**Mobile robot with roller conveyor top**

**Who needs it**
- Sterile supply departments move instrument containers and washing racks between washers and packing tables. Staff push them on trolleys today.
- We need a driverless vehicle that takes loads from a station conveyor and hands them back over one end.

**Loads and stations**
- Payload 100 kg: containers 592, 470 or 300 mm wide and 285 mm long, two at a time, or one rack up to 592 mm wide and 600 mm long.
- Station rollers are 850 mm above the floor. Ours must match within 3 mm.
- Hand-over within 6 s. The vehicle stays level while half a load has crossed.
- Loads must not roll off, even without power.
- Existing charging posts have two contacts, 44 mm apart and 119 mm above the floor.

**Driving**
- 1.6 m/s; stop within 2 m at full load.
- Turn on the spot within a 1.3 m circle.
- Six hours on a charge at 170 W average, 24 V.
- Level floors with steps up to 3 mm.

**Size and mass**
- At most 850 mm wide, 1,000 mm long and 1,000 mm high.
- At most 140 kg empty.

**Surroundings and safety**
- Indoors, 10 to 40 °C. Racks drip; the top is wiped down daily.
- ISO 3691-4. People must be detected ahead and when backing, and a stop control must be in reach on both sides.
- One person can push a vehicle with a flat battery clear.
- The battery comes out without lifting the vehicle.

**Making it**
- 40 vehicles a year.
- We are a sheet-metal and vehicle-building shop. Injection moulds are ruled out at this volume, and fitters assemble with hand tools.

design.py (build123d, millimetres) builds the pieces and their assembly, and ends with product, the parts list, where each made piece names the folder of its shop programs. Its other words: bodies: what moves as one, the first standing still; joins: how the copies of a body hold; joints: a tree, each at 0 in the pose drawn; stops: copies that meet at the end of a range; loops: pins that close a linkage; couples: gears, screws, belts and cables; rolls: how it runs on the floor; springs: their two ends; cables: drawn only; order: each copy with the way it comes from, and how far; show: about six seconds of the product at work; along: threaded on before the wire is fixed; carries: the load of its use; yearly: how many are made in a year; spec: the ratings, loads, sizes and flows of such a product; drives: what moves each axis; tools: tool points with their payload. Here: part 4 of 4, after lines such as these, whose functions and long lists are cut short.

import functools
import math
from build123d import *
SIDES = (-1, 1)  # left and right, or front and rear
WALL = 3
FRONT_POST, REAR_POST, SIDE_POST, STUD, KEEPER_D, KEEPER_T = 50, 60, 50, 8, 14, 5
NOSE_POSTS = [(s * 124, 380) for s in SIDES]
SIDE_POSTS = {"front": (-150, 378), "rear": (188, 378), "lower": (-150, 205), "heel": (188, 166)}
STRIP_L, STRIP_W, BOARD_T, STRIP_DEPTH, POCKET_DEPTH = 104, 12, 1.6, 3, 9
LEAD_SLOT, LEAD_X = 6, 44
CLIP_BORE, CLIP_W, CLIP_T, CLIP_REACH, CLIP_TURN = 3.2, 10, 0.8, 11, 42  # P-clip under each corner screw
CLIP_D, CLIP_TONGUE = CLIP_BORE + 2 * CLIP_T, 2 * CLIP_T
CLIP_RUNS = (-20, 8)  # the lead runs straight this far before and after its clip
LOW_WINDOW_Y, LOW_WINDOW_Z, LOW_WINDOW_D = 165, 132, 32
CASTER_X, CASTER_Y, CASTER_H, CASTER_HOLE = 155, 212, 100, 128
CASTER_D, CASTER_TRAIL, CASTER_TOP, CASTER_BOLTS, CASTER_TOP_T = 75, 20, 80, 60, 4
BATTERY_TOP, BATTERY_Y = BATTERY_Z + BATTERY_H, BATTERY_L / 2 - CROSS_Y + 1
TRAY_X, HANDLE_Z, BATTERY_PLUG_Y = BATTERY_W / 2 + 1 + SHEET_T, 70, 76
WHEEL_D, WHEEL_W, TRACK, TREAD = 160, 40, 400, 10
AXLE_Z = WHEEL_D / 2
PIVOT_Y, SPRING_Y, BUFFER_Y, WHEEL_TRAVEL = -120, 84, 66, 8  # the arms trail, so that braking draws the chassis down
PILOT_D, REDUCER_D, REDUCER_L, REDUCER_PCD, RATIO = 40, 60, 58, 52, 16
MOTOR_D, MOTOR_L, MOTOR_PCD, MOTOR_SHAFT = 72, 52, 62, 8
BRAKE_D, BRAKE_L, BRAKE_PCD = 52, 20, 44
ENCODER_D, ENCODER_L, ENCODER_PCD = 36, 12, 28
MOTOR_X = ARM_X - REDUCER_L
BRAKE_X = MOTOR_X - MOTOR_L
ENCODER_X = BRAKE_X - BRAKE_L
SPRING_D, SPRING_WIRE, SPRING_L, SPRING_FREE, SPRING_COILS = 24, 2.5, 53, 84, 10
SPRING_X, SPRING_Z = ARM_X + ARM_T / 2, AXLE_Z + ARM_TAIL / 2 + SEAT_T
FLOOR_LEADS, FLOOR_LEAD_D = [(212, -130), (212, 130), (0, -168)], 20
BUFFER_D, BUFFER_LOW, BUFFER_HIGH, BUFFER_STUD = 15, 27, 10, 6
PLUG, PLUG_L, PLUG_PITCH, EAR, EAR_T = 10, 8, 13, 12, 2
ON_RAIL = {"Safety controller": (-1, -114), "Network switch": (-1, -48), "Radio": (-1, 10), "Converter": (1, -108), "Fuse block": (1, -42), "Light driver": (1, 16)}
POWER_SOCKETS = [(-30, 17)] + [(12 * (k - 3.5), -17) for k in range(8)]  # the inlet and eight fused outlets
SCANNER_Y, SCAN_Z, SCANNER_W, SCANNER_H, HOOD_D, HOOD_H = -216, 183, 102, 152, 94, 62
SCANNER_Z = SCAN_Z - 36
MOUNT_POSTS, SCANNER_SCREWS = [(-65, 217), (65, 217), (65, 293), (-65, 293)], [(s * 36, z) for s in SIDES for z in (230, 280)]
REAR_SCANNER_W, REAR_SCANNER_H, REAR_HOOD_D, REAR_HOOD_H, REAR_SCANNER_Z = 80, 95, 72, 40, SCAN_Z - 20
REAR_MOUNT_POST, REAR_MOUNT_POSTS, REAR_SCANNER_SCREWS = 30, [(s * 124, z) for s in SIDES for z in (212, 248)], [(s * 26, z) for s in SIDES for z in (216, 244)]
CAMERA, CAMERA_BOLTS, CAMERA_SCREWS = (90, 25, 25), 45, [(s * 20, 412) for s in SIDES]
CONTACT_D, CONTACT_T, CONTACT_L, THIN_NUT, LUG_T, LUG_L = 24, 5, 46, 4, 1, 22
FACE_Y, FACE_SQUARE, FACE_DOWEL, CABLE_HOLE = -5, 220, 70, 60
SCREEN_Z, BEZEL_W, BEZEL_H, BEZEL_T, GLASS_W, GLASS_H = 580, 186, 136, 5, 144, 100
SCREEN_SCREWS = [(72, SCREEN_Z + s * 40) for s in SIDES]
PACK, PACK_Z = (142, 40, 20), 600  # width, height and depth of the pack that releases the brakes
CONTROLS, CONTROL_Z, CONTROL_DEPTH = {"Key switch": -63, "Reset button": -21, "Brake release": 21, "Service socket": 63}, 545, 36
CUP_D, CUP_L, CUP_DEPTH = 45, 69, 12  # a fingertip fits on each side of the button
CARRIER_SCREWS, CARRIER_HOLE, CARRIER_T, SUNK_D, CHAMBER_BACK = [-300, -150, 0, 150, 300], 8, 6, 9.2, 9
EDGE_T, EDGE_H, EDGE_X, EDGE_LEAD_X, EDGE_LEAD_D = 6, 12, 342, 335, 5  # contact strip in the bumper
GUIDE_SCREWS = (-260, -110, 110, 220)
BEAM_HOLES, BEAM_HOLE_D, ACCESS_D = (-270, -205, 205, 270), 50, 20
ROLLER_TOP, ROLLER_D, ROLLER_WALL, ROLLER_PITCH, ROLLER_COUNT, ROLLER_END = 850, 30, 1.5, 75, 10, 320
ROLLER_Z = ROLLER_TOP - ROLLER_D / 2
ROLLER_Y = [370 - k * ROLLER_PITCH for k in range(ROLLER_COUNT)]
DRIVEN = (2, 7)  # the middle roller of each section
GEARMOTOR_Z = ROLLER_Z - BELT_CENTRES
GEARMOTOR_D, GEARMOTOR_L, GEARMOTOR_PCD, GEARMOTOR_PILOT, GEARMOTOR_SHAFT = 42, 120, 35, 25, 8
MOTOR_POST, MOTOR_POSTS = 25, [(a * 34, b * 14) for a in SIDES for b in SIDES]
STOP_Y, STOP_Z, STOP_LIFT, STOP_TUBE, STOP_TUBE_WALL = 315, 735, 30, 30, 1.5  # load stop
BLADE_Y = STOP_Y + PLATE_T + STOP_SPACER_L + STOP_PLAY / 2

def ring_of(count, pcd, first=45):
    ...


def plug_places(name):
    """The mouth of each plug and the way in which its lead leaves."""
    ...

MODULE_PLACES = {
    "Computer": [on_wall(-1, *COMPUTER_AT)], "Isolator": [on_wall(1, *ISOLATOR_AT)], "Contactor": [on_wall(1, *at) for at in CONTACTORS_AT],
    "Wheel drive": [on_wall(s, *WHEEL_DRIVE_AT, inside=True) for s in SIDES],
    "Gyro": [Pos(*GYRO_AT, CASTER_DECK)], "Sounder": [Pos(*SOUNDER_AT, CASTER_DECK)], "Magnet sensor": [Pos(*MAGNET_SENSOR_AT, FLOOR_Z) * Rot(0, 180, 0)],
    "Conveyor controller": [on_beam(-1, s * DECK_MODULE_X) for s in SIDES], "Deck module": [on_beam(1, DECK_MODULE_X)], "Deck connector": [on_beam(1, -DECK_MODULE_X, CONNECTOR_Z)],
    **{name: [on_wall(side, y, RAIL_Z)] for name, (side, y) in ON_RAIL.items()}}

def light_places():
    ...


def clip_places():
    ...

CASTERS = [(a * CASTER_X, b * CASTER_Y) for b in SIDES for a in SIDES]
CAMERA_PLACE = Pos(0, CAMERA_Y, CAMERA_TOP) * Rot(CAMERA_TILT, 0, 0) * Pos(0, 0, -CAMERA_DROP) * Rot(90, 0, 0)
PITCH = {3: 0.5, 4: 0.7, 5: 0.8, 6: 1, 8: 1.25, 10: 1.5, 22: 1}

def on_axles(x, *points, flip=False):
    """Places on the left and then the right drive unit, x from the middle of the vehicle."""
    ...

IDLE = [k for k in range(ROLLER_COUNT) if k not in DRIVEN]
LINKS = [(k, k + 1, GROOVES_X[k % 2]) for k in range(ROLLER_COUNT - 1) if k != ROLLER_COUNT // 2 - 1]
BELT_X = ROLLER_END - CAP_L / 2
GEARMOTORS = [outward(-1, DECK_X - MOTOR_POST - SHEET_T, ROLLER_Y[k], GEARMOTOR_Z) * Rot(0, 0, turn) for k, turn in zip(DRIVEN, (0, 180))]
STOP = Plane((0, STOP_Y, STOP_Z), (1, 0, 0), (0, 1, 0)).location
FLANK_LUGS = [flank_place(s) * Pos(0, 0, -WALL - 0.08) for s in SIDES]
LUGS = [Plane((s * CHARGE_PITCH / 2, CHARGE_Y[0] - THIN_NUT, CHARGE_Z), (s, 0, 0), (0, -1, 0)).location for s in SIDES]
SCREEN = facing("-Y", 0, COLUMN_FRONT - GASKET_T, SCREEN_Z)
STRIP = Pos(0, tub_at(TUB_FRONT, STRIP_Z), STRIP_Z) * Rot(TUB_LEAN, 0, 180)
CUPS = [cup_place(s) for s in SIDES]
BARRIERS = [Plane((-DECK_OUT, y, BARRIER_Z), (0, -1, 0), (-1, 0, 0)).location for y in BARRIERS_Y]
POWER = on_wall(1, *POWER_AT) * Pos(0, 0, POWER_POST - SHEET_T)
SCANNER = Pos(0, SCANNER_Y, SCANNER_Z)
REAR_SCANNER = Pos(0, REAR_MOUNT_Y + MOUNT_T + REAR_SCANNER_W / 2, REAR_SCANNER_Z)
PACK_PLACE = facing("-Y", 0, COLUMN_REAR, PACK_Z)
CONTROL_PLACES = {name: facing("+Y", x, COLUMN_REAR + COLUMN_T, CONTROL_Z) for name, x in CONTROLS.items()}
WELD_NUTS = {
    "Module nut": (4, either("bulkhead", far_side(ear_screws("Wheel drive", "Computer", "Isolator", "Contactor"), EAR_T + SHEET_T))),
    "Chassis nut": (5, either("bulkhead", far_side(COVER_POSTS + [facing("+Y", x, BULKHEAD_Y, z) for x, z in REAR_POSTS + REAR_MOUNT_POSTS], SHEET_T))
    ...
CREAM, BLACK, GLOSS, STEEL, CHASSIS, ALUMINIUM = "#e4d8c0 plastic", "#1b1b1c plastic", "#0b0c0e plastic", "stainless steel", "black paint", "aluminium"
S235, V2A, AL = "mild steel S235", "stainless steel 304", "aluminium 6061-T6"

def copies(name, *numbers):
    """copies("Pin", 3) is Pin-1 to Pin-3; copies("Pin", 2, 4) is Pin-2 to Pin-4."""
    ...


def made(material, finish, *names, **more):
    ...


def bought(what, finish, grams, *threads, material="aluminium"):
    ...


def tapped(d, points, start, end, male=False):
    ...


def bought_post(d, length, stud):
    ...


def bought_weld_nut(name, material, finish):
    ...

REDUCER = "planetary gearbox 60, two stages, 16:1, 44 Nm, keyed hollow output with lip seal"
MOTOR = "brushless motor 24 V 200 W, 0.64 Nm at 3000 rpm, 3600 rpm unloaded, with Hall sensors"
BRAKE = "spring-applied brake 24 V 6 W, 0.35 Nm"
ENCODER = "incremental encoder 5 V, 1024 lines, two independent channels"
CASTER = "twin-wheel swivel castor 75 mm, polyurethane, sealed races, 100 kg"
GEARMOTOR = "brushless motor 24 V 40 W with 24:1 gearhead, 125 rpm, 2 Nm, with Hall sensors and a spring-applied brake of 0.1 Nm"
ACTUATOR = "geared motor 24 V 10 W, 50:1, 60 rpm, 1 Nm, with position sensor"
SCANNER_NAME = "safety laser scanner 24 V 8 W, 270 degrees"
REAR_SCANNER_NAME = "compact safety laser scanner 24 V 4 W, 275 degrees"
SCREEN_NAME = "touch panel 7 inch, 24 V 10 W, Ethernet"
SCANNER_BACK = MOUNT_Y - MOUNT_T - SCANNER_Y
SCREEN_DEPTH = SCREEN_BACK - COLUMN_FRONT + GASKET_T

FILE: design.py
# Screws without a lock nut that go into metal are set with medium thread locker.
STANDARD = {
    "ISO7089 M20": ["Pivot washer"], "ISO4026 M6x12": ["Shaft set screw"], "ISO4762 M8x25": ["Upper plate bolt"], "ISO7040 M8": ["Upper plate nut"],
    "ISO4762 M8x16": ["Column bolt"], "ISO4762 M8x12": ["Deck bolt"], "ISO7380 M8x20": ["End screw"], "ISO4035 M8": ["Contact nut"], "ISO2338 8x12": ["Column dowel"],
    "ISO4762 M6x10": ["Caster screw"], "ISO4762 M6x12": ["Retainer screw"], "ISO7380 M6x16": ["Upper seat screw"], "ISO4762 M6x20": ["Housing screw"],
    "ISO4762 M6x25": ["Lower seat screw"], "ISO7380 M6x12": ["Roller screw", "Tub screw"],
    "ISO4762 M5x12": ["Mount screw", "Scanner screw", "Rear mount screw", "Rear scanner screw", "Camera bracket screw", "Crank pin"], "ISO4762 M5x20": ["Reducer screw"], "ISO4762 M5x35": ["Stop guide screw"],
    "ISO4762 M5x25": ["Charge block screw"], "ISO7380 M5x10": ["Guard screw", "Top hat screw"], "ISO7380 M5x16": ["Front cover screw"],
    "ISO7380 M5x12": ["Band screw", "Rear cover screw", "Motor post screw"],
    "ISO4762 M4x10": ["Module screw", "Deck module screw", "Screen screw"], "ISO4762 M4x20": ["Shoulder screw"], "ISO4762 M4x60": ["Motor screw"],
    "ISO7380 M4x8": ["Column screw", "Hatch screw"], "ISO7380 M4x10": ["Gearmotor screw", "Rail screw", "Tray screw", "Flank screw"], "ISO7380 M4x12": ["Guide screw", "Stop actuator screw"],
    "ISO10642 M4x16": ["Carrier screw"], "ISO7380 M4x35": ["Tub side screw"], "ISO4026 M4x6": ["Pulley set screw"], "ISO4026 M4x8": ["Stop set screw"], "INSERT M4x8": ["Boss insert", "Lug insert"],
    "ISO4762 M3x8": ["Camera screw"], "ISO4762 M3x25": ["Brake screw"], "ISO7380 M3x8": ["Board screw"], "ISO7380 M3x14": ["Barrier screw"],
    "ISO7380 M3x16": ["Encoder screw"], "ISO7380 M3x18": ["Light screw"], "STANDOFF M3x12": ["Board standoff"],
    "TAPPING 4.8x22": ["Bumper screw"], "TAPPING 2.9x13": ["Sill screw"], "MAGNET 12x3": ["Cover magnet"],
    "BEARING 6204": ["Wheel bearing outer", "Wheel bearing inner"], "BEARING 6900": ["Roller bearing outer", "Roller bearing inner"]}
BRIGHT = ("Rail screw", "Tub side screw", "Column screw", "Flank screw", "Hatch screw", "Roller screw", "Tray screw")  # stainless, where the vehicle is wiped down

PIECES = {
    **made(S235, CHASSIS, "Floor plate", "Left bulkhead", "Right bulkhead", "Front wall", "Rear wall", "Front caster plate", "Rear caster plate", "Battery tray",
           "Pivot block", "Spring shelf", "Wheel guard", "Battery retainer", "Camera bracket", "Mount post"),
    **made(AL, ALUMINIUM, "Upper plate", "Swing arm", "Bearing housing", "Wheel hub", "Scanner mount", "Cover sill", "Guide strip", "Toothed cap", "Spring seat", "Outer spacer",
           "Roller cap", "Stop blade", "Stop crank", "Rear scanner mount"),
    **made("aluminium 6063-T6", ALUMINIUM, "Bumper carrier"),
    **made("stainless steel 303", STEEL, "Axle", "Pivot shaft", "Pivot sleeve", "Inner spacer", "Stop guide"),
    **made(V2A, STEEL, "Column flange", "Front casing", "Rear casing", "Left screen bracket", "Right screen bracket", "Left side plate", "Right side plate", "Cross beam",
           "Front plate", "Service hatch", "Roller tube", "Roller head", "Roller axle", "Motor plate", "Stop tube", "Stop plate", "Rail post", "Tub post",
           "Left rail", "Right rail", "Front rail", "Rail end", "End washer"),
    **made("spring steel", "blackened steel", "Wheel spring"),
    **made("copper", "copper", "Charge contact"),
    **made("ABS", CREAM, "Front band", "Side cover", "Left side cover", "Shoulder", "Tub", "Band rib", "Flank lug", "Shoulder boss", "Front pad", "Rear pad", "Lower pad", "Heel pad",
           "Left front pad", "Left rear pad", "Left lower pad", "Left heel pad", "Button cup", "Tub spacer"),
    **made("ABS", BLACK, "Rear cover", "Bumper cap", "Left nose pad", "Right nose pad"), **made("ABS", "#55585c plastic", "Drip tray"),
    **made("acrylic", GLOSS, "Front cover", "Lower liner", "Upper liner"),  # black to the eye, clear to the camera's infrared
    **made("acrylic", "clear", "Window pane"),
    **made("acrylic", "#3cf5b4 plastic", "Light diffuser"),
    **made("HDPE", "#232323 plastic", "Bumper half"),
    **made("acetal (POM)", BLACK, "Charge block", "Stop spacer"),
    **made("acetal (POM)", "grey plastic", "Labyrinth"),
    **made("TPU", "#7a4a2a plastic", "Tread"),
    **made("rubber EPDM", "black rubber", "Bumper strip"), **made("foam", "black rubber", "Screen gasket"),
    **made("FR4", "white plastic", "Light board"), **made("FR4", "green plastic", "Power board"),
    **{name: {"bought": what, **({"finish": STEEL} if name in BRIGHT else {})} for what, names in STANDARD.items() for name in names},
    "Caster top": bought(CASTER, "zinc steel", 250, material="steel"), "Caster fork": bought(CASTER, "zinc steel", 220, material="steel"),
    "Caster wheels": bought(CASTER, "grey plastic", 180, material="PA6"),
    "Pivot bush": bought("flanged polymer plain bearing 20 x 23 x 16", "grey plastic", 3, material="acetal (POM)"),
    "Reducer case": bought(REDUCER, "blackened steel", 650, tapped(4, ring_of(4, MOTOR_PCD), 0, 10), tapped(5, ring_of(4, REDUCER_PCD, 0), REDUCER_L, REDUCER_L - 10), material="steel"),
    "Reducer output": bought(REDUCER, "steel", 205, material="steel"), "Reducer sun": bought(REDUCER, "steel", 55, material="steel"),
    "Motor stator": bought(MOTOR, "black paint", 850, tapped(3, ring_of(3, BRAKE_PCD, 90), 0, 7)), "Motor rotor": bought(MOTOR, "steel", 300, material="steel"),
    "Brake body": bought(BRAKE, "zinc steel", 220, tapped(3, ring_of(2, ENCODER_PCD, 0), 0, 6), material="steel"), "Brake disc": bought(BRAKE, "steel", 40, material="steel"),
    "Encoder body": bought(ENCODER, "black plastic", 20, material="PC"), "Encoder disc": bought(ENCODER, ALUMINIUM, 4),
    "Circlip": {**bought("circlip DIN 472 47 x 1.75", "blackened steel", 7, material="spring steel"), "flexible": True},
    "Reducer key": bought("parallel key DIN 6885 A 5 x 5 x 20", "steel", 4, material="steel"), "Wheel key": bought("parallel key DIN 6885 A 6 x 6 x 14", "steel", 4, material="steel"),
    "Lower buffer": bought("rubber buffer 15 x 27, M6 stud", "black rubber", 9, tapped(6, [(0, 0)], 0, -BUFFER_STUD, True), material="rubber"),
    "Upper buffer": bought("rubber buffer 15 x 10, M6 stud", "black rubber", 5, tapped(6, [(0, 0)], 0, -BUFFER_STUD, True), material="rubber"),
    "Battery": bought("lithium iron phosphate battery 24 V 50 Ah in a steel case, with protection circuit, switched charge input, thermistors and CAN", "dark grey paint", 13000, material="steel"),
    "Release pack": bought("non-rechargeable lithium pack 24 V 1.5 Ah with fuse and blocking diode, on reclosable tape", "black plastic", 180, material="PC"),
    "Top hat rail": bought("top-hat rail EN 60715 35 x 7.5, 195 long", "zinc steel", 60, material="steel"),
    "Computer": bought("fanless vehicle computer 24 V 20 W, Ethernet and CAN", "#8b9094 paint", 1100),
    "Safety controller": bought("two-channel safety controller 24 V 5 W with safe speed, safety edge and reset inputs, and six 2 A outputs that can be delayed", "#d9b520 plastic", 400, material="PC"),
    "Network switch": bought("Ethernet switch 24 V 3 W, five ports with power over Ethernet", "#2a2c2e paint", 240), "Radio": bought("WLAN client 24 V 4 W", "#33363a plastic", 220, material="PC"),
    "Converter": bought("DC converter 24 V to 24 V 120 W with remote on input", ALUMINIUM, 480), "Fuse block": bought("fuse block 32 V with return bar: 50 A main fuse, branch fuses of 25, 25, 15, 10 and 2 A", "black plastic", 280, material="PA6"),
    "Light driver": bought("three-channel LED driver 24 V 2 A with sounder output", "grey plastic", 120, material="PC"),
    "Isolator": bought("battery isolator switch 48 V 100 A", "#b3261e plastic", 180, material="PA6"),
    "Contactor": bought("DC contactor 24 V 80 A, coil 4 W, with mirror contact", "black plastic", 280, material="PA6"),
    "Wheel drive": bought("servo drive 24 V, 15 A and 30 A peak, with separate logic supply, precharge, safe stop 1, safe torque off, brake output with release input, and CAN", "#3a3d40 paint", 380),
    "Gyro": bought("gyro 24 V 1 W, CAN", ALUMINIUM, 60), "Sounder": bought("sounder 24 V 2 W", "black plastic", 60, material="ABS"),
    "Magnet sensor": bought("floor magnet sensor 24 V 1 W, CAN", "black plastic", 70, material="PA6"),
    "Scanner body": bought(SCANNER_NAME, "#d9b520 paint", 850, [{"male": False, "d": 5, "pitch": PITCH[5], "from": [x, SCANNER_BACK, z - SCANNER_Z], "to": [x, SCANNER_BACK - 10, z - SCANNER_Z]}
                                                                 for x, z in SCANNER_SCREWS]),
    "Scanner hood": bought(SCANNER_NAME, GLOSS, 340, material="PC"), "Scanner display": bought(SCANNER_NAME, "#8a8672 plastic", 10, material="PC"),
    "Rear scanner body": bought(REAR_SCANNER_NAME, "#d9b520 paint", 540, [{"male": False, "d": 5, "pitch": PITCH[5], "from": [x, -REAR_SCANNER_W / 2, z - REAR_SCANNER_Z],
                                                                           "to": [x, 10 - REAR_SCANNER_W / 2, z - REAR_SCANNER_Z]} for x, z in REAR_SCANNER_SCREWS]),
    "Rear scanner hood": bought(REAR_SCANNER_NAME, GLOSS, 130, material="PC"),
    "Contact strip": bought("safety edge contact strip 24 V, 8.2 kohm, 6 x 12, self-adhesive", "black rubber", 55, material="TPE"),
    "Camera": bought("3D infrared camera 24 V 4 W, Ethernet", "dark grey paint", 110, tapped(3, [(s * CAMERA_BOLTS / 2, 0) for s in SIDES], 0, 7)),
    "Touchscreen": bought(SCREEN_NAME, "#9c9c98 paint", 620, tapped(4, [(s * x, z - SCREEN_Z) for s in SIDES for x, z in SCREEN_SCREWS], -SCREEN_DEPTH, 10 - SCREEN_DEPTH)),
    "Screen mask": bought(SCREEN_NAME, "#5c6068 plastic", 12, material="PC"), "Screen glass": bought(SCREEN_NAME, "#d5e2ff plastic", 36, material="glass"),
    "Front post": bought_post(5, FRONT_POST, 6), "Cover post": bought_post(5, SIDE_POST, STUD),
    "Rear post": bought_post(5, REAR_POST, STUD), "Motor post": bought_post(5, MOTOR_POST, STUD), "Rear mount post": bought_post(5, REAR_MOUNT_POST, STUD),
    **{name: bought_weld_nut(name, S235, CHASSIS) for name in ("Module nut", "Chassis nut", "Retainer nut")},
    **{name: bought_weld_nut(name, V2A, STEEL) for name in ("Stainless nut", "Motor plate nut")},
    "Magnet keeper": bought("steel magnet keeper 14 x 5, M5 stud", "zinc steel", 7, tapped(5, [(0, 0)], 0, -STUD, True), material="steel"),
    "Contact lug": bought("tinned ring terminal M8 for 4 mm2", "tin", 4, material="copper"),
    "Tub washer": bought("stainless body washer 6.4 x 24 x 1.5", STEEL, 5, material=V2A),
    "Column seal": bought("self-adhesive closed-cell foam strip 3 x 8, 1270 long", "black rubber", 5, material="foam"),
    "Drain tube": bought("PVC tube 12 x 1.5 with a flanged end, 127 long", "grey plastic", 9, material="PVC"), "Drain plug": bought("silicone stopper for a bore of 9", "grey rubber", 1, material="silicone"),
    **{name: bought(f"rubber cable bush for a hole of {d}", "black rubber", round(d / 5), material="rubber")
       for name, d in (("Floor grommet", FLOOR_LEAD_D), ("Bay grommet", LOW_WINDOW_D), ("Beam grommet", BEAM_HOLE_D), ("Column grommet", CABLE_HOLE))},
    **{name: bought(f"rubber edge guard, {length} long", "black rubber", round(length / 35), material="rubber")
       for name, length in (("Window guard", 435), ("Wall guard", 535), ("Low guard", 300), ("Deck guard", 325))},
    "Bumper grommet": bought("rubber cable sleeve 4 x 8 x 10", "black rubber", 1, material="rubber"),
    "Lead clip": bought("steel P-clip 3.2 x 10, for a screw of 5", "zinc steel", 2, material="steel"),
    "Tray plug": bought("blind grommet 20", "grey rubber", 3, material="rubber"),
    "Round belt": bought("polyurethane round belt 5 x 210", "black rubber", 5, material="TPU"),
    "Toothed belt": bought("toothed belt HTD 250-5M-09", "black rubber", 9, material="rubber"),
    "Motor pulley": bought("pulley HTD 20-5M-09 with flanges, bore 8", ALUMINIUM, 26, [{"male": False, "d": 4, "pitch": PITCH[4], "from": [10, 0, 3], "to": [4, 0, 3]}]),
    "Gearmotor case": bought(GEARMOTOR, "dark grey paint", 880, tapped(4, ring_of(4, GEARMOTOR_PCD), 0, -8), material="steel"),
    "Gearmotor shaft": bought(GEARMOTOR, "steel", 15, material="steel"),
    "Stop actuator case": bought(ACTUATOR, "dark grey paint", 520, tapped(4, ring_of(4, GEARMOTOR_PCD), 0, -8), material="steel"),
    "Stop actuator shaft": bought(ACTUATOR, "steel", 15, material="steel"),
    "Conveyor controller": bought("brushless motor controller 24 V 5 A with brake output, CAN", "black plastic", 140, material="PC"),
    "Deck module": bought("deck input and output module 24 V 10 A, CAN, with separate logic supply and a 2 A motor output", "grey plastic", 260, material="PC"),
    "Deck connector": bought("junction box 24 V 16 A with ten keyed, latching sockets", "grey plastic", 90, material="PA6"),
    "Reflector": bought("self-adhesive reflector 18 mm", "#8c1c14 plastic", 1, material="acrylic"),
    "Light barrier": bought("photoelectric sensor 24 V 0.5 W with background suppression", "black plastic", 20, material="ABS"),
    "Stop button": bought("emergency stop button 22 mm, two opening contacts 24 V 2 A", "#b01818 plastic", 45, tapped(22, [(0, 0)], 0, -14, True), material="PA6"),
    **{name: bought(what, finish, 35, tapped(22, [(0, 0)], 0, -14, True), material="PA6") for name, what, finish in (
        ("Key switch", "key switch 22 mm, 24 V 2 A", "chrome"), ("Reset button", "push button 22 mm with lamp, 24 V 2 A", "#1d4fa8 plastic"),
        ("Brake release", "selector switch 22 mm, three contacts 24 V 2 A", "black plastic"), ("Service socket", "panel socket 22 mm, 8 poles, 24 V 2 A", "black plastic"))},
    "Button nut": bought("panel nut M22 x 1", "black plastic", 3, tapped(22, [(0, 0)], 0, 6), material="PA6")}

HANDS = (("left", 1, -1), ("right", 2, 1))
CASTER_NAMES = [f"{end} {hand} caster" for end in ("front", "rear") for hand in ("left", "right")]
SECTIONS = (("rear conveyor", 1), ("front conveyor", 2))
SWING = round(math.degrees(WHEEL_TRAVEL / -PIVOT_Y) - 0.1, 1)


def roller_cap(k):
    return f"Toothed cap-{DRIVEN.index(k) + 1}" if k in DRIVEN else f"Roller cap-{IDLE.index(k) + 1}"


def both_ends(name, k):
    return [f"{name}-{k + 1}", f"{name}-{k + 1 + ROLLER_COUNT}"]


def one(n, *names):
    return [f"{name}-{n}" for name in names]


def share(name, n, count):
    """The n-th lot of so many copies."""
    return copies(name, (n - 1) * count + 1, n * count)


def step(names, way=None, travel=30, **more):
    """One step of the assembly: these copies come from that way."""
    names = [names] if isinstance(names, str) else names
    return {"put": names, **({"from": list(way), "travel": travel} if way else {}), **more}


def group(name, *steps):
    return {"group": name, "steps": list(steps)}


UP, DOWN, FRONT, REAR, LEFT, RIGHT = (0, 0, 1), (0, 0, -1), (0, -1, 0), (0, 1, 0), (-1, 0, 0), (1, 0, 0)
BODIES, JOINS, JOINTS, COUPLES, STOPS, SPRINGS, DRIVES = {"chassis": []}, [], [], [], [], [], []


def hinge(name, on, at, axis=RIGHT, **more):
    JOINTS.append({"name": name, "type": "hinge", "on": on, "moves": name, "at": list(at), "axis": list(axis), **more})


def join(kind, first, *others):
    JOINS.extend([first, other, kind] for other in others)


for hand, n, s in HANDS:
    arm, wheel, rotor = f"{hand} arm", f"{hand} wheel", f"{hand} rotor"
    BODIES[arm] = [*one(n, "Swing arm", "Pivot sleeve", "Pivot bush", "Reducer case", "Motor stator", "Brake body", "Encoder body", "Bearing housing", "Wheel bearing outer", "Outer spacer",
                        "Circlip", "Spring seat", "Lower seat screw"), *one(n + 2, "Pivot bush", "Wheel bearing outer"), *share("Reducer screw", n, 4),
                   *share("Motor screw", n, 4), *share("Brake screw", n, 3), *share("Encoder screw", n, 2), *share("Housing screw", n, 4)]
    BODIES[wheel] = [*one(n, "Axle", "Reducer output", "Reducer key", "Wheel key", "Wheel bearing inner", "Inner spacer", "Wheel hub", "Tread", "End washer", "End screw"),
                     *one(n + 2, "Wheel bearing inner", "Inner spacer")]
    BODIES[rotor] = one(n, "Motor rotor", "Reducer sun", "Brake disc", "Encoder disc")
    hinge(arm, "chassis", (s * SPRING_X, PIVOT_Y, AXLE_Z), range=[-SWING, SWING])
    hinge(wheel, arm, (s * TRACK / 2, 0, AXLE_Z))
    hinge(rotor, arm, (s * MOTOR_X, 0, AXLE_Z))
    COUPLES.append({"follows": rotor, "drive": wheel, "ratio": RATIO, "between": one(n, "Reducer sun", "Reducer output"), "unit": True})
    # With 255 N of each wheel on its spring, the rear casters lift at 3.6 m/s2 empty, 2.6 with 100 kg in the middle, and 1.1 with 100 kg, 400 long, against the front plate.
    DRIVES.append({"joint": wheel, "by": one(n, "Motor stator", "Motor rotor"), "rated": 9, "peak": 18, "speed": 1146, "brake": True})
    STOPS += [{"joint": arm, "at": -SWING, "between": one(n, "Swing arm", "Lower buffer")}, {"joint": arm, "at": SWING, "between": one(n, "Spring seat", "Upper buffer")}]
    SPRINGS.append({"copy": f"Wheel spring-{n}", "from": ["chassis", [s * SPRING_X, SPRING_Y, SPRING_Z + SPRING_L]], "to": [arm, [s * SPRING_X, SPRING_Y, SPRING_Z]]})
    join("press", f"Pivot sleeve-{n}", f"Swing arm-{n}", f"Pivot bush-{n}", f"Pivot bush-{n + 2}")
    join("press", f"Motor rotor-{n}", *one(n, "Reducer sun", "Encoder disc"))
    join("overmould", f"Tread-{n}", f"Wheel hub-{n}")
    join("weld", f"{hand.title()} bulkhead-1", *one(1, "Floor plate", "Front wall", "Rear wall", "Front caster plate", "Rear caster plate"), *one(n, "Pivot block", "Spring shelf"))
    join("weld", f"{hand.title()} side plate-1", *copies("Cross beam", 2), "Front plate-1", "Stop tube-1", *share("Rail post", n, 3), *share("Tub post", n, 2))
    join("weld", f"{hand.title()} rail-1", "Front rail-1", f"Rail end-{n}")
    join("weld", f"Column flange-{n}", "Front casing-1", "Rear casing-1")
    join("press", f"Column flange-{n}", *share("Column dowel", n, 2))
    join("press", f"{hand.title()} bulkhead-1", *share("Bay grommet", n, 2), f"Window guard-{n}")
    join("press", f"Cross beam-{n}", *share("Beam grommet", n, 2))
    join("glue", f"Flank lug-{n}", "Front band-1")
    join("press", f"Flank lug-{n}", f"Lug insert-{n}")
    join("glue", f"Button cup-{n}", "Tub-1")
    join("glue", f"Bumper cap-{n}", "Bumper strip-1")

for n, (name, (x, y)) in enumerate(zip(CASTER_NAMES, CASTERS), 1):
    BODIES[name], BODIES[name + " wheel"] = [f"Caster fork-{n}"], [f"Caster wheels-{n}"]
    hinge(name, "chassis", (x, y, CASTER_H - 14), UP)
    hinge(name + " wheel", name, (x, y + CASTER_TRAIL, CASTER_D / 2))

for k, y in enumerate(ROLLER_Y):
    BODIES[f"roller {k + 1}"] = [*one(k + 1, "Roller tube", "Roller head"), roller_cap(k), *both_ends("Roller bearing outer", k)]
    hinge(f"roller {k + 1}", "chassis", (0, y, ROLLER_Z))
    join("weld", f"Roller tube-{k + 1}", f"Roller head-{k + 1}")  # TIG, ground flush
    join("glue", f"Roller tube-{k + 1}", roller_cap(k))  # retaining compound
    for end, bearing in zip((roller_cap(k), f"Roller head-{k + 1}"), both_ends("Roller bearing outer", k)):
        join("press", end, bearing)

for (name, n), k in zip(SECTIONS, DRIVEN):
    BODIES[name] = one(n, "Gearmotor shaft", "Motor pulley", "Pulley set screw")
    hinge(name, "chassis", (-BELT_X, ROLLER_Y[k], GEARMOTOR_Z))
    DRIVES.append({"joint": name, "by": one(n, "Gearmotor case", "Gearmotor shaft"), "rated": 2, "peak": 4, "speed": 750, "brake": True})
    COUPLES.append({"follows": f"roller {k + 1}", "drive": name, "between": one(n, "Toothed cap", "Motor pulley"), "belt": f"Toothed belt-{n}"})
    for way in SIDES:
        for near in (k, k + way):
            belt = [link[0] for link in LINKS].index(min(near, near + way)) + 1
            COUPLES.append({"follows": f"roller {near + way + 1}", "drive": f"roller {near + 1}", "between": [f"Roller head-{near + way + 1}", f"Roller head-{near + 1}"], "belt": f"Round belt-{belt}"})

BODIES["stop crank"], BODIES["load stop"] = one(1, "Stop actuator shaft", "Stop crank", "Stop set screw", "Crank pin"), ["Stop blade-1"]
hinge("stop crank", "chassis", (0, STOP_Y, STOP_Z), REAR, range=[0, 180])
JOINTS.append({"name": "load stop", "type": "slide", "on": "chassis", "moves": "load stop", "at": [0, BLADE_Y, STOP_Z], "axis": list(UP), "range": [0, STOP_LIFT]})
LOOPS = [{"between": ["load stop", "stop crank"], "type": "slot", "at": [0, BLADE_Y + 2, STOP_Z - STOP_LIFT / 2], "axis": list(REAR), "along": list(RIGHT)}]
DRIVES.append({"joint": "stop crank", "by": one(1, "Stop actuator case", "Stop actuator shaft"), "rated": 1, "peak": 2, "speed": 360, "brake": False})

join("weld", "Front wall-1", *one(1, "Floor plate", "Front caster plate", "Battery tray"), *copies("Mount post", 4))  # MAG fillets
join("weld", "Rear wall-1", *one(1, "Floor plate", "Rear caster plate", "Battery tray"))
join("weld", "Front casing-1", "Rear casing-1")  # TIG, ground flush and brushed
join("weld", "Stop tube-1", "Stop plate-1")
for name, (_, seats) in WELD_NUTS.items():
    for n, (sheet, _) in enumerate(seats, 1):
        join("weld", sheet, f"{name}-{n}")
join("press", "Right bulkhead-1", *copies("Board standoff", 4))
join("press", "Floor plate-1", *copies("Floor grommet", 3))
join("press", "Upper plate-1", "Column grommet-1")
join("press", "Front wall-1", *copies("Wall guard", 2), "Low guard-1")
join("press", "Left side plate-1", "Deck guard-1")
join("press", "Drip tray-1", *copies("Tray plug", 4))
join("press", "Bumper carrier-1", "Bumper strip-1")  # the rubber grips the T of its carrier, and is drawn as stretched
join("press", "Bumper carrier-1", "Bumper grommet-1")
join("glue", "Bumper strip-1", "Contact strip-1")
join("glue", "Drip tray-1", "Drain tube-1")
join("press", "Drain tube-1", "Drain plug-1")
join("glue", "Column seal-1", "Front casing-1", "Rear casing-1")
join("glue", "Right side plate-1", "Reflector-1")
join("glue", "Service hatch-1", "Release pack-1")  # reclosable tape
join("glue", "Touchscreen-1", "Screen mask-1", "Screen glass-1")
join("glue", "Front band-1", "Band rib-1")
join("glue", "Front cover-1", *one(1, "Lower liner", "Upper liner", "Window pane"))
join("glue", "Shoulder-1", *copies("Shoulder boss", 4))
for n in range(1, 5):
    join("press", f"Shoulder boss-{n}", f"Boss insert-{n}")
for n, pad in enumerate(SIDE_POSTS, 1):
    join("glue", f"{pad.title()} pad-1", "Side cover-1", f"Cover magnet-{n}")
    join("magnet", f"Cover magnet-{n}", f"Magnet keeper-{n + len(SIDE_POSTS)}")
    left = n + len(SIDE_POSTS) + len(NOSE_POSTS)
    join("glue", f"Left {pad} pad-1", "Left side cover-1", f"Cover magnet-{left}")
    join("magnet", f"Cover magnet-{left}", f"Magnet keeper-{n}")
for hand, n, _ in HANDS:
    join("glue", f"{hand.title()} nose pad-1", "Front cover-1", f"Cover magnet-{n + len(SIDE_POSTS)}")
    join("magnet", f"Cover magnet-{n + len(SIDE_POSTS)}", f"Magnet keeper-{n + 2 * len(SIDE_POSTS)}")
for n in range(1, 9):
    join("glue", f"Light diffuser-{n}", f"Light board-{n}")
for name, (side, _) in ON_RAIL.items():
    join("snap", f"{name}-1", f"Top hat rail-{1 + (side > 0)}")


def drive_unit(hand, n, s):
    out, inward, key_side = (s, 0, 0), (-s, 0, 0), (0, 0, -s)
    return group(
        f"{hand} drive",
        step(f"Swing arm-{n}"), step(f"Pivot sleeve-{n}", out), step(f"Pivot bush-{n}", out), step(f"Pivot bush-{n + 2}", inward),
        step(one(n, "Reducer case", "Reducer output", "Reducer sun"), inward), step(share("Reducer screw", n, 4), out),
        step(one(n, "Motor stator", "Motor rotor"), inward), step(share("Motor screw", n, 4), inward, 70),
        step(one(n, "Brake body", "Brake disc"), inward, 40), step(share("Brake screw", n, 3), inward),
        step(one(n, "Encoder body", "Encoder disc"), inward), step(share("Encoder screw", n, 2), inward),
        group(f"{hand} hub",
              step(f"Bearing housing-{n}"), step(one(n, "Wheel bearing outer", "Wheel bearing inner"), out, 50), step(one(n, "Outer spacer", "Inner spacer"), out),
              step(one(n + 2, "Wheel bearing outer", "Wheel bearing inner"), out), step(f"Circlip-{n}", out), step(f"Axle-{n}", inward, 80),
              step(f"Inner spacer-{n + 2}", out), step(one(n, "Reducer key", "Wheel key"), key_side)),
        step(f"@{hand} hub", out, 50), step(share("Housing screw", n, 4), out),
        group(f"{hand} tyre", step(f"Wheel hub-{n}"), step(f"Tread-{n}", in_place="poured")),
        step(f"@{hand} tyre", out, 60), step(f"End washer-{n}", out), step(f"End screw-{n}", out))


def wheel_side(hand, n, s):
    out = (s, 0, 0)
    return [step(f"Pivot washer-{n}", out, 80), drive_unit(hand, n, s), step(f"@{hand} drive", out, 300), step(f"End washer-{n + 2}", out), step(f"End screw-{n + 2}", out),
            group(f"{hand} spring", step(f"Spring seat-{n + 2}"), step(f"Upper buffer-{n}", DOWN), step(f"Wheel spring-{n}", DOWN, 90), step(f"Spring seat-{n}", DOWN)),
            step(f"@{hand} spring", out, 150), step(f"Upper seat screw-{n}", UP), step(f"Lower seat screw-{n}", DOWN, 80)]

def roller(k):
    n, (left, right) = k + 1, both_ends("Roller bearing", k)
    rings = [[name.replace("bearing", f"bearing {which}") for which in ("outer", "inner")] for name in (left, right)]
    return [group(f"roller {n}", step(f"Roller tube-{n}"), step(f"Roller head-{n}", RIGHT), step(roller_cap(k), LEFT), step(rings[0], LEFT), step(rings[1], RIGHT),
                  step(f"Roller axle-{n}", RIGHT, 660), *(step(cap, way) for cap, way in zip(both_ends("Labyrinth", k), (LEFT, RIGHT)))),
            step(f"@roller {n}", UP, 90), *(step(name, way) for name, way in zip(both_ends("Roller screw", k), (LEFT, RIGHT)))]


def heading(place, way=UP):
    return [round(v, 4) for v in (place * Pos(*way)).position - place.position]


def with_nuts(sheet):
    """The group of a sheet and its weld nuts."""
    ways = {}
    for name, (_, seats) in WELD_NUTS.items():
        for n, (host, place) in enumerate(seats, 1):
            if host == sheet:
                ways.setdefault(tuple(heading(place)), []).append(f"{name}-{n}")
    return group(sheet.lower(), step(sheet), *(step(nuts, way, 8) for way, nuts in ways.items()))


def nutted(sheet, *way, **more):
    return [with_nuts(sheet), step(f"@{sheet.lower()}", *way, **more)]


def gearmotor(n, s):
    return [group(f"gearmotor {n}", *nutted(f"Motor plate-{n}"), step(one(n, "Gearmotor case", "Gearmotor shaft"), RIGHT), step(share("Gearmotor screw", n, 4), LEFT),
                  step(f"Motor pulley-{n}", LEFT), step(f"Pulley set screw-{n}", (0, 0, s)), step(share("Motor post", n, 4), LEFT)),
            step(f"@gearmotor {n}", path=[[10, 0, 0], [0, -35, 0], [0, 0, -120]]),
            step(f"Toothed belt-{n}", in_place="wound"),  # endless: hung on its roller as that goes in, and over the pulley while the motor is loose
            step(share("Motor post screw", n, 4), LEFT)]  # their slots set the belt's tension


def both_sides(name, count, travel=30):
    return [step(share(name, n, count), (s, 0, 0), travel) for _, n, s in HANDS]


ORDER = [
    step("Floor plate-1"), *nutted("Left bulkhead-1", UP), *nutted("Right bulkhead-1", UP),
    step("Rear wall-1", UP, 420), *nutted("Front wall-1", UP, 420), *(step(f"Pivot block-{n}", path=[[-s * 30, 0, 0], [0, 20, 0], [0, 0, 420]]) for _, n, s in HANDS),
    step("Battery tray-1", REAR, 360), step(copies("Mount post", 4), FRONT, 90),
    step("Front caster plate-1", FRONT, 100), step("Rear caster plate-1", REAR, 100),
    *both_sides("Spring shelf", 1), step(copies("Board standoff", 4), LEFT),
    step(copies("Floor grommet", 3), UP), *both_sides("Bay grommet", 2), *both_sides("Window guard", 1), step([*copies("Wall guard", 2), "Low guard-1"], FRONT, 180),
    *(step(one(n, "Caster top", "Caster fork", "Caster wheels"), DOWN, 100) for n in range(1, 5)), step(copies("Caster screw", 16), DOWN, 100),
    step("Magnet sensor-1", DOWN), step(copies("Module screw", 17, 18), DOWN), step(copies("Lower buffer", 2), UP),
    step("Pivot shaft-1", RIGHT, 500), step(copies("Shaft set screw", 2), REAR), *(s for side in HANDS for s in wheel_side(*side)),
    step("Bumper half-1", FRONT, 340), step("Bumper half-2", REAR, 340), step(copies("Lead clip", 4), DOWN), step(copies("Bumper screw", 12), DOWN),
    step(copies("Cover sill", 2), UP), step(copies("Sill screw", 8), UP),
    *(s for n in range(1, 9) for s in (group(f"light {n}", step(f"Light diffuser-{n}"), step(f"Light board-{n}", UP)), step(f"@light {n}", DOWN))), step(copies("Light screw", 16), DOWN),
    *both_sides("Wheel guard", 1, 120), *both_sides("Guard screw", 2),
    step("Wheel drive-1", RIGHT), step(copies("Module screw", 2), RIGHT), step("Wheel drive-2", LEFT), step(copies("Module screw", 3, 4), LEFT),
    step("Computer-1", LEFT), step(copies("Module screw", 5, 6), LEFT), step(["Isolator-1", *copies("Contactor", 2)], RIGHT), step(copies("Module screw", 7, 12), RIGHT),
    step(one(1, "Gyro", "Sounder"), UP), step(copies("Module screw", 13, 16), UP), step("Power board-1", RIGHT), step(copies("Board screw", 4), RIGHT),
    *both_sides("Top hat rail", 1), *both_sides("Top hat screw", 2), *(step(f"{name}-1", (side, 0, 0)) for name, (side, _) in ON_RAIL.items()),
    *both_sides("Cover post", 4), *both_sides("Magnet keeper", 4), step(copies("Cover post", 9, 10), FRONT), step(copies("Magnet keeper", 9, 10), FRONT),
    group("charger", step("Charge block-1"), step(copies("Charge contact", 2), REAR, 50), step(copies("Contact nut", 2), FRONT),
          step(copies("Contact lug", 2), FRONT), step(copies("Contact nut", 3, 4), FRONT)),
    step("@charger", UP), step(copies("Charge block screw", 2), UP, 50),
    group("band", step("Front band-1"), step("Band rib-1", REAR, 140),
          *(s for n, lug in enumerate(FLANK_LUGS, 1) for s in (step(f"Flank lug-{n}", heading(lug, DOWN)), step(f"Lug insert-{n}", heading(lug))))),
    step("@band", FRONT, 100), step(copies("Band screw", 2), UP), step(copies("Front post", 2), UP),
    group("scanner", step("Scanner mount-1"), step(one(1, "Scanner body", "Scanner hood", "Scanner display"), FRONT), step(copies("Scanner screw", 4), REAR)),
    step("@scanner", FRONT, 170), step(copies("Mount screw", 4), FRONT),
    group("camera", step("Camera bracket-1"), step("Camera-1", heading(CAMERA_PLACE)), step(copies("Camera screw", 2), heading(CAMERA_PLACE, DOWN), 12)),
    step("@camera", FRONT, 100), step(copies("Camera bracket screw", 2), FRONT),
    step("Upper plate-1", UP), step("Column grommet-1", UP), step(copies("Upper plate bolt", 8), UP), step(copies("Upper plate nut", 8), DOWN, 16),
    group("shoulder", step("Shoulder-1"), step(copies("Shoulder boss", 4), DOWN, 80), step(copies("Boss insert", 4), DOWN)), step("@shoulder", UP, 90),
    *(step(share("Shoulder screw", n, 2), path=[[0, 0, -55], [s * 120, 0, 0]]) for _, n, s in HANDS),
    group("column", step("Column flange-1"), step("Front casing-1", UP), *nutted("Rear casing-1", UP, 260), step("Column flange-2", UP),
          step(copies("Column dowel", 2), DOWN), step(copies("Column dowel", 3, 4), UP),
          *(item for hand, _, s in HANDS for item in nutted(f"{hand.title()} screen bracket-1", path=[[-s * 60, 0, 0], [0, 70, 0], [0, 0, 220]])), *both_sides("Column screw", 2),
          step("Screen gasket-1", FRONT), step(one(1, "Touchscreen", "Screen mask", "Screen glass"), FRONT, 50), step(copies("Screen screw", 4), REAR, 340),
          step("Column seal-1", in_place="wound")),
    step("@column", UP, 70), *(step(share("Column bolt", n, 2), path=[[0, 0, -20], [-s * 40, 0, 0], [0, 450, 0]]) for _, n, s in HANDS),
    group("top",
          *nutted("Left side plate-1"), *nutted("Cross beam-1", RIGHT, 60), *nutted("Cross beam-2", RIGHT, 60), *nutted("Front plate-1", RIGHT, 60), step("Stop tube-1", RIGHT, 60),
          *nutted("Right side plate-1", RIGHT, 60), step("Stop plate-1", REAR), *both_sides("Rail post", 3), step(copies("Tub post", 4), DOWN),
          step("Deck guard-1", path=[[20, 0, 0], [0, 0, 200]]), *(step(share("Beam grommet", n, 2), path=[[0, s * 20, 0], [0, 0, 200]]) for _, n, s in HANDS),
          step(copies("Conveyor controller", 2), REAR), step(copies("Deck module screw", 4), path=[[0, 60, 0], [0, 0, 200]]),
          step(one(1, "Deck module", "Deck connector"), FRONT), step(copies("Deck module screw", 5, 8), path=[[0, -60, 0], [0, 0, 200]]),
          step(one(1, "Stop actuator case", "Stop actuator shaft"), FRONT), step(copies("Stop actuator screw", 4), REAR),
          step("Stop crank-1", REAR), step("Stop set screw-1", RIGHT), step("Crank pin-1", REAR),
          group("blade", step("Stop blade-1"), step(copies("Stop guide", 4), REAR), step(copies("Stop spacer", 4), FRONT)), step("@blade", REAR), step(copies("Stop guide screw", 4), REAR, 40),
          step("Drip tray-1", UP, 120), step(copies("Tray screw", 4), UP), step("Drain tube-1", UP, 140), step("Reflector-1", LEFT),
          *(s for k in range(ROLLER_COUNT) for s in roller(k)),
          step(copies("Round belt", len(LINKS)), in_place="wound"),  # cord, welded into a ring in its grooves
          *gearmotor(1, 1), *gearmotor(2, -1),
          step(copies("Guide strip", 2), UP), *both_sides("Guide screw", len(GUIDE_SCREWS)),
          step(copies("Light barrier", 3), LEFT), step(copies("Barrier screw", 6), LEFT),
          group("tub", step("Tub-1"),
                *(s for n, cup in enumerate(CUPS, 1) for s in (step(f"Button cup-{n}", heading(cup, DOWN)), step(f"Stop button-{n}", heading(cup), 60), step(f"Button nut-{n}", heading(cup, DOWN), 45)))),
          step("@tub", DOWN, 200), step(copies("Tub washer", 4), DOWN), step(copies("Tub screw", 4), DOWN), step("Drain plug-1", DOWN),
          step("Bumper carrier-1", FRONT), step(copies("Carrier screw", len(CARRIER_SCREWS)), heading(STRIP, REAR)), step("Bumper grommet-1", heading(STRIP, REAR)),
          group("bumper", step("Bumper strip-1"), step("Contact strip-1", RIGHT, 720)), step("@bumper", RIGHT, 720), step("Bumper cap-1", LEFT), step("Bumper cap-2", RIGHT),
          step(copies("Tub spacer", 2), UP, 70), *both_sides("Tub side screw", 1, 40),
          group("rails", step("Front rail-1"), step(one(1, "Left rail", "Right rail"), REAR), step(copies("Rail end", 2), REAR)),
          step("@rails", UP, 60), *both_sides("Rail screw", 3)),
    step("@top", UP, 110), step(copies("Deck bolt", 4), UP, 200), step(copies("Tray plug", 4), UP, 100),
    group("hatch", step("Service hatch-1"), step(one(1, *CONTROLS), REAR, 50), step(copies("Button nut", 3, 6), FRONT, 45), step("Release pack-1", FRONT, 45)), step("@hatch", REAR, 60), step(copies("Hatch screw", 4), REAR),
    step("Battery-1", REAR, 480), step("Battery retainer-1", REAR, 300), step(copies("Retainer screw", 2), REAR), step([*copies("Rear post", 4), *copies("Rear mount post", 4)], REAR),
    group("rear scanner", step("Rear scanner mount-1"), step(one(1, "Rear scanner body", "Rear scanner hood"), REAR), step(copies("Rear scanner screw", 4), FRONT)),
    step("@rear scanner", REAR, 100), step(copies("Rear mount screw", 4), REAR),
    step("Rear cover-1", REAR, 100), step(copies("Rear cover screw", 4), REAR),
    group("front cover", step("Front cover-1"), step(one(1, "Lower liner", "Upper liner"), REAR, 140), step("Window pane-1", FRONT),
          step(one(1, "Left nose pad", "Right nose pad"), REAR), step(copies("Cover magnet", 5, 6), REAR)),
    step("@front cover", FRONT, 150), step(copies("Front cover screw", 2), UP, 20), *(step(f"Flank screw-{n}", heading(lug)) for n, lug in enumerate(FLANK_LUGS, 1)),
    group("side cover", step("Side cover-1"), step([f"{pad.title()} pad-1" for pad in SIDE_POSTS], LEFT), step(copies("Cover magnet", 4), LEFT)), step("@side cover", RIGHT, 80),
    group("left cover", step("Left side cover-1"), step([f"Left {pad} pad-1" for pad in SIDE_POSTS], RIGHT), step(copies("Cover magnet", 7, 10), RIGHT)), step("@left cover", LEFT, 80)]

# Rails
#   Battery rail, 24 V 50 A, 10 mm2: battery > main fuse > isolator. The charging contacts feed the battery's own input, 20 A, which is dead until a charger answers.
#   Drive rail, 24 V 50 A: isolator > contactor 1 > contactor 2 > fuse block > each wheel drive (25 A, 2 x 2.5 mm2) and, by the deck connector, the deck module (15 A, 2 x 1.5 mm2).
#   Logic rail, 24 V 5 A, 4.2 A used: isolator > fuse block (10 A, 2 x 1 mm2) > converter, which the key switch turns on > power board. Its eight fuses feed the logic, encoder
#     and brake of each wheel drive, safety controller, screen, the deck's logic, switch, computer and light driver; so a stop leaves speed and position known.
#   Brake release, 24 V 2 A: the fuse block or, if the battery is flat, the release pack or an outside supply at the service socket > selector > both wheel drives' release input, which locks out torque.
# Loads and inputs
#   Wheel motors, 10 A and 20 A peak, brakes, 0.3 A, and encoders: each has a cable to its wheel drive, which hands the encoder's channels on to the safety controller.
#   Conveyor motors, 2.5 A and 5 A peak, with their brakes, 0.2 A: each has a cable to its controller, which hangs on the deck module.
#   Load stop actuator, 1 A, and three light barriers: a cable each to the deck module.
#   Both scanners, and by the deck connector both stop buttons and the bumper's contact strip: two channels each to the safety controller. It has the drives ramp down at 0.8 m/s2,
#     and at standstill, or after 2.2 s at the latest, drops their safe torque off, the brakes and both contactors. Only the reset button lets it start again.
#   Computer: CAN (violet) to wheel drives and battery, deck module, gyro, magnet sensor, light driver and service socket; a data line to the front scanner.
#   Switch: Ethernet to computer and screen, and with their supply to radio and camera.
#   Light driver: the sounder, and two chains of four lights, 0.25 A each. The last light's outlet stays empty. There is no fan.
# All that goes to the deck unplugs at the deck connector, and the hatch's leads at its controls. No cable crosses the battery's way out but the rear scanner's, which comes off with it.
RED, DARK, GREY, VIOLET = "#a02020 plastic", "black rubber", "#55585c plastic", "#6a3a72 plastic"
BEND = 3.4  # radius of a cable's bends, in diameters


def socket(place, point, way, body="chassis"):
    return body, (place * Pos(*point)).position, Vector(heading(place, way))


def plug(name, k, n=1):
    """Plug k of a module's n-th copy."""
    return socket(MODULE_PLACES[name][n - 1], *plug_places(name)[k])


def terminal(name, u=0, v=0):
    """On the back of one of the hatch's controls."""
    return socket(CONTROL_PLACES[name], (u, v, -CONTROL_DEPTH), DOWN)


def cable(d, finish, corners, end_body="chassis"):
    """A cable along straight runs, bent round their corners."""
    through = [(corners[0], (corners[1] - corners[0]).normalized())]
    for before, corner, after in zip(corners, corners[1:], corners[2:]):
        a, b, r = (corner - before).normalized(), (after - corner).normalized(), BEND * d
        half = math.radians(a.get_angle(b)) / 2
        bend = [(corner - a * (r * math.tan(half)), a), (corner + (b - a).normalized() * (r / math.cos(half) - r), (a + b).normalized()), (corner + b * (r * math.tan(half)), b)]
        through += [point for point in bend if (point[0] - through[-1][0]).length > 0.8]
    points = [["chassis", *point] for point in through] + [[end_body, corners[-1], b]]
    return {"d": d, "finish": finish, "through": [[body, [round(v, 2) for v in at], [round(v, 3) for v in way]] for body, at, way in points]}


def lead(d, finish, start, end, runs):
    """Each run goes to the coordinates that it names; a letter alone stands for the end's own."""
    corners = [start[1]]
    for run in runs.split():
        corner = list(corners[-1])
        for word in run.split(","):
            axis = "xyz".index(word[0])
            corner[axis] = float(word[1:] or list(end[1])[axis])
        corners.append(Vector(corner))
    return cable(d, finish, corners + [end[1]], end[0])


def link(start, end):
    """A short lead between two lights."""
    return cable(3, DARK, [start[1], start[1] + start[2] * 8, end[1] + end[2] * 8, end[1]])


def corner_link(start, clip, side, end):
    """A thin lead of four cores round a corner: it turns close to its plug, and a clip holds it out of the caster's well."""
    held = [(clip * Pos(-CLIP_REACH, side * run, CLIP_D / 2)).position for run in CLIP_RUNS]
    return cable(2, DARK, [start[1], start[1] + start[2] * 7, *held, end[1] + end[2] * 8, end[1]])


BATTERY = [socket(Pos(0, BATTERY_Y + BATTERY_PLUG_Y, BATTERY_TOP + 24), point, UP) for point in [(30, PLUG_PITCH * k - 20) for k in range(4)] + [(-30, 0)]]
CONTACTS = [socket(lug, (LUG_L, 0, 3.5), RIGHT) for lug in LUGS]
BOARD = [socket(POWER, (*point, BOARD_T), UP) for point in POWER_SOCKETS]
# The leads of a drive unit run straight ahead to its pivot, where it hardly moves.
MOTORS, BRAKES, ENCODERS = ([socket(place, point, FRONT, f"{hand} arm") for place, (hand, _, _) in zip(on_axles(x), HANDS)]
                            for x, point in ((BRAKE_X, (0, -41, 18)), (ENCODER_X, (0, -32, 6)), (ENCODER_X - ENCODER_L, (0, -24, 4.5))))
SCANNER_PLUGS = [socket(SCANNER, (s * 15, 28, SCANNER_H + 14), UP) for s in SIDES]
REAR_SCANNER_PLUG = socket(REAR_SCANNER, (0, 11 - REAR_SCANNER_W / 2, REAR_SCANNER_H + 10), UP)
EDGE_PLUG = socket(STRIP, (-EDGE_LEAD_X, CHAMBER_BACK, 0), FRONT)
CAMERA_PLUG = socket(CAMERA_PLACE, (-CAMERA[0] / 2, 0, 12), LEFT)
SCREEN_PLUGS = [socket(SCREEN, (s * 20, -40, -SCREEN_DEPTH - 6), DOWN) for s in SIDES]
BUTTONS = [socket(cup, (0, 0, WALL - CUP_DEPTH - 42), DOWN) for cup in CUPS]
DECK_MOTORS = [socket(place, (0, -27, -90), FRONT) for place in GEARMOTORS + [STOP]]
BARRIER_PLUGS = [socket(place, (0, -10, 5.5), FRONT) for place in BARRIERS]
LIGHT_PLUGS = [[socket(place, (s * LEAD_X, -STRIP_W / 2, -STRIP_DEPTH - 1.5), FRONT) for s in SIDES] for place in light_places()]

CABLES = [
    # Battery rail
    lead(6, RED, BATTERY[1], plug("Fuse block", 7), "z388 x84 x,y"),
    lead(6, DARK, BATTERY[0], plug("Fuse block", 6), "z388 x84 x,y"),
    lead(6, RED, plug("Fuse block", 9), plug("Isolator", 2), "z384 y64 x,y88 y"),
    lead(5, RED, CONTACTS[1], BATTERY[3], "x92 y176 y,z204 z388 x"),
    lead(5, DARK, CONTACTS[0], BATTERY[2], "x-92 z160 y z388 x"),
    # Drive rail
    lead(6, RED, plug("Isolator", 0), plug("Contactor", 2), "z244 x216 z316 y z280 x,z252"),
    lead(6, RED, plug("Contactor", 1), plug("Contactor", 0, 2), "z140 y"),
    lead(6, RED, plug("Contactor", 1, 2), plug("Fuse block", 4), "z132 y132 x200,y112 y80 z188 y z220 x,z236"),
    lead(7, DARK, plug("Fuse block", 1), plug("Wheel drive", 3, 2), "z252 x164,z224 y-112 z132 y-160 x120 x92,z160 y-84 x,y"),
    lead(7, DARK, plug("Fuse block", 5), plug("Wheel drive", 6), "z388 x36 x16,y x"),
    lead(6, DARK, plug("Fuse block", 8), plug("Deck connector", 4), "z408 x20 y16,z452 y x"),
    lead(6, DARK, plug("Deck connector", 9), plug("Deck module", 3), "z776 y4 z744 x-16,z720 y z"),
    # Logic rail
    lead(6, RED, plug("Isolator", 1), plug("Fuse block", 3), "z244 x216 y104 y76,z216 y32 x,y8 y"),
    lead(5, DARK, plug("Fuse block", 0), plug("Converter", 1), "z248 x180,z232 z220 y-64,z208 z184 y z212 x,z232"),
    lead(4, DARK, plug("Converter", 3), terminal("Key switch"), "z368 y-60,z408 x-8 y-24 z452 x y132 z"),
    lead(5, DARK, plug("Converter", 0), BOARD[0], "z208 x228,y-84 z x196 x172,y"),
    lead(4, DARK, BOARD[1], plug("Wheel drive", 5), "x180 x204,z236 z408 x,y"),
    lead(4, DARK, BOARD[2], plug("Safety controller", 2), "x176 z168 x148,z140 y-168 x-152 z244 y x"),
    lead(4, DARK, BOARD[3], SCREEN_PLUGS[1], "x168 x204,z248 z408 x24 x0,y-24 z x,y-44"),
    lead(4, DARK, BOARD[4], plug("Deck connector", 2), "x172 x204,z244 y4 z408 x-12 z688 x,y"),
    lead(4, DARK, BOARD[5], plug("Network switch", 3), "x180 y-56 x204,z236 z400 x-172 x,y"),
    lead(4, DARK, BOARD[6], plug("Wheel drive", 9, 2), "x180 y40 z380 x y"),
    lead(4, DARK, BOARD[7], plug("Computer", 6), "x176 z240 x148,z268 y220 z388 x-140 z352 x-176 x,y200 z"),
    lead(4, DARK, BOARD[8], plug("Light driver", 0), "x176 y36,z236 x208 y x,z256"),
    # Wheel motors, brakes and encoders
    lead(7, DARK, plug("Wheel drive", 2), MOTORS[0], "z128 y-100 z x"),
    lead(4, DARK, plug("Wheel drive", 3), BRAKES[0], "z124 x y-100 z"),
    lead(4, GREY, plug("Wheel drive", 4), ENCODERS[0], "z124 x y-100 z"),
    lead(7, DARK, plug("Wheel drive", 2, 2), MOTORS[1], "z128 y-100 z x"),
    lead(4, DARK, plug("Wheel drive", 1, 2), BRAKES[1], "z124 x y-100 z"),
    lead(4, GREY, plug("Wheel drive", 0, 2), ENCODERS[1], "z124 x y-100 z"),
    # Brake release
    lead(4, DARK, plug("Fuse block", 2), terminal("Brake release", 4, 4), "z248 x216,y-20 z404 x8 z x,y-4"),
    lead(4, DARK, terminal("Service socket", -4), terminal("Brake release", 4, -4), "y136 z580 x z"),
    lead(3, DARK, socket(PACK_PLACE, (60, 0, PACK[2]), UP), terminal("Service socket", 0, 6), "y139 x84 z x"),
    lead(4, DARK, terminal("Brake release", -4, 4), plug("Wheel drive", 8), "y136 z460 y8 y,z420 x"),
    lead(4, DARK, terminal("Brake release", -4, -4), plug("Wheel drive", 8, 2), "y36 x0,y20 z380 y-32 y,z352 x"),
    # Safety circuit
    lead(4, DARK, plug("Safety controller", 5), plug("Contactor", 3), "z388 y-24 x148 z352 y x"),
    lead(4, DARK, plug("Safety controller", 6), plug("Contactor", 3, 2), "z396 y-24 x32 x48,y-12 x148 y x"),
    lead(4, DARK, plug("Safety controller", 0), plug("Wheel drive", 0), "z132 y-156 x z164 y"),
    lead(4, DARK, plug("Safety controller", 1), plug("Wheel drive", 4, 2), "z232 y-165 z128 x-116 x-104,y-152 x z164 y"),
    lead(5, DARK, plug("Safety controller", 4), SCANNER_PLUGS[0], "z240 y-212 z336 x-112 x-88,y x"),
    lead(5, DARK, plug("Safety controller", 9), REAR_SCANNER_PLUG, "z373 x-156 y40 z316 y x"),
    lead(4, GREY, plug("Safety controller", 8), terminal("Reset button"), "z408 x-132,y-60 x y8 z"),
    lead(6, GREY, plug("Safety controller", 7), plug("Deck connector", 1), "z408 y0 x-20 z672 x,y"),
    lead(4, GREY, plug("Deck connector", 5), BUTTONS[0], "z772 x-276 z y"),
    lead(4, GREY, plug("Deck connector", 6), BUTTONS[1], "z796 y x272 z"),
    lead(3, GREY, plug("Deck connector", 7), EDGE_PLUG, "z768 y-60 x196 y-108 z792 y-408 x z"),
    # CAN
    lead(5, VIOLET, plug("Computer", 13), plug("Wheel drive", 9), "y36 z380 x y"),
    lead(5, VIOLET, plug("Wheel drive", 7), plug("Wheel drive", 6, 2), "z360 x-92 x-64,y-72 x100 y z312 x,z292"),
    lead(5, VIOLET, plug("Wheel drive", 5, 2), BATTERY[4], "z356 x0 x,z388 y"),
    lead(5, VIOLET, plug("Computer", 12), plug("Deck connector", 3), "y40 x-172,z280 z348 y16,z372 z408 x-12 z688 x,y"),
    lead(5, VIOLET, plug("Deck connector", 8), plug("Deck module", 2), "z796 x-8 y8 z y"),
    lead(4, VIOLET, plug("Computer", 4), terminal("Service socket", 4), "y216 z424 x8 y16 z468 y124 x z"),
    lead(4, VIOLET, plug("Computer", 0), plug("Gyro", 1), "y220 z x"),
    lead(3, VIOLET, plug("Wheel drive", 1), plug("Magnet sensor", 1), "z152 x-20,z56 x y-164 z"),
    lead(4, VIOLET, plug("Computer", 5), plug("Light driver", 5), "y208 z396 x y92 y72,z376 y"),
    # Ethernet and data
    lead(5, DARK, plug("Network switch", 0), plug("Computer", 10), "z y16 x,y24"),
    lead(5, GREY, plug("Network switch", 1), plug("Radio", 0), "z236 x-232 y x"),
    lead(5, GREY, plug("Network switch", 4), SCREEN_PLUGS[0], "z408 x-164 x-132,y-16 x z"),
    lead(5, GREY, plug("Network switch", 5), CAMERA_PLUG, "z384 x-152 y-128 y-152,z y"),
    lead(4, DARK, plug("Computer", 8), SCANNER_PLUGS[1], "y40 x-148 z264 y-180 z344 y-212 x-112 x-88,y x"),
    # Deck
    lead(5, DARK, plug("Deck module", 1), plug("Conveyor controller", 3), "x-8 z704 x-144 y z"),
    lead(5, DARK, plug("Deck module", 7), plug("Conveyor controller", 1, 2), "x144 y-28 y-44,z y"),
    lead(5, DARK, plug("Conveyor controller", 2), DECK_MOTORS[0], "x-144 y68 x y164 y180,z"),
    lead(5, DARK, plug("Conveyor controller", 0, 2), DECK_MOTORS[1], "x144 z788 x-176 x,z"),
    lead(4, DARK, plug("Deck module", 6), DECK_MOTORS[2], "x188 y96 z792 y x"),
    lead(3, GREY, plug("Deck module", 0), BARRIER_PLUGS[0], "x0 y76,z704 x z828 y"),
    lead(3, GREY, plug("Deck module", 4), BARRIER_PLUGS[1], "x132 y,z748 x8 z784 x"),
    lead(3, GREY, plug("Deck module", 5), BARRIER_PLUGS[2], "x136 y24 z788 x y"),
    # Sounder and lights
    lead(3, DARK, plug("Light driver", 3), plug("Sounder", 0), "z380 x152 z356 y-164 z y-232 x"),
    lead(3, DARK, plug("Light driver", 1), LIGHT_PLUGS[5][0], "z212 y-128 x212 z180 y-146,z156 z64 y-130,z48 z"),
    lead(3, DARK, plug("Light driver", 2), LIGHT_PLUGS[3][1], "z180 x212 y130 z"),
    *(link(LIGHT_PLUGS[k + 2][0], LIGHT_PLUGS[k][1]) for k in (0, 4)),
    *(corner_link(LIGHT_PLUGS[2 * n][n % 2], clip, SIDES[n % 2], LIGHT_PLUGS[2 * n + 1][1 - n % 2]) for n, clip in enumerate(clip_places()))]

product = {
    "name": "Driverless transporter with roller conveyor top", "yearly": 40, "pieces": PIECES, "bodies": BODIES, "joins": JOINS, "joints": JOINTS, "stops": STOPS,
    "couples": COUPLES, "loops": LOOPS, "springs": SPRINGS, "drives": DRIVES, "cables": CABLES, "order": ORDER,
    "rolls": {"along": FRONT, "wheels": [*([f"{hand} wheel", f"Tread-{n}"] for hand, n, _ in HANDS), *([f"{name} wheel", f"Caster wheels-{n}"] for n, name in enumerate(CASTER_NAMES, 1))]},
    "tools": [{"on": "Roller axle-6", "at": [0, 0, ROLLER_TOP], "payload_kg": 100}],  # the load lies on several rollers
    "carries": [{"on": copies("Roller tube", 2, 9), "newtons": 1000}],
    "show": [{"light": True, "seconds": 0.3}, {"move": {"rear conveyor": 900, "front conveyor": 900}, "seconds": 1.25, "steady": True},
             {"move": {"stop crank": 180}, "seconds": 0.6}, {"move": {"roll": 400}, "seconds": 1.75}, {"move": {"roll": 0}, "seconds": 1.75},
             {"move": {"stop crank": 0}, "seconds": 0.6}, {"move": {"rear conveyor": 0, "front conveyor": 0}, "seconds": 1.25, "steady": True}],
    "spec": {"grams": 110000, "volts": 24, "watts": 170, "run_hours": 6}}
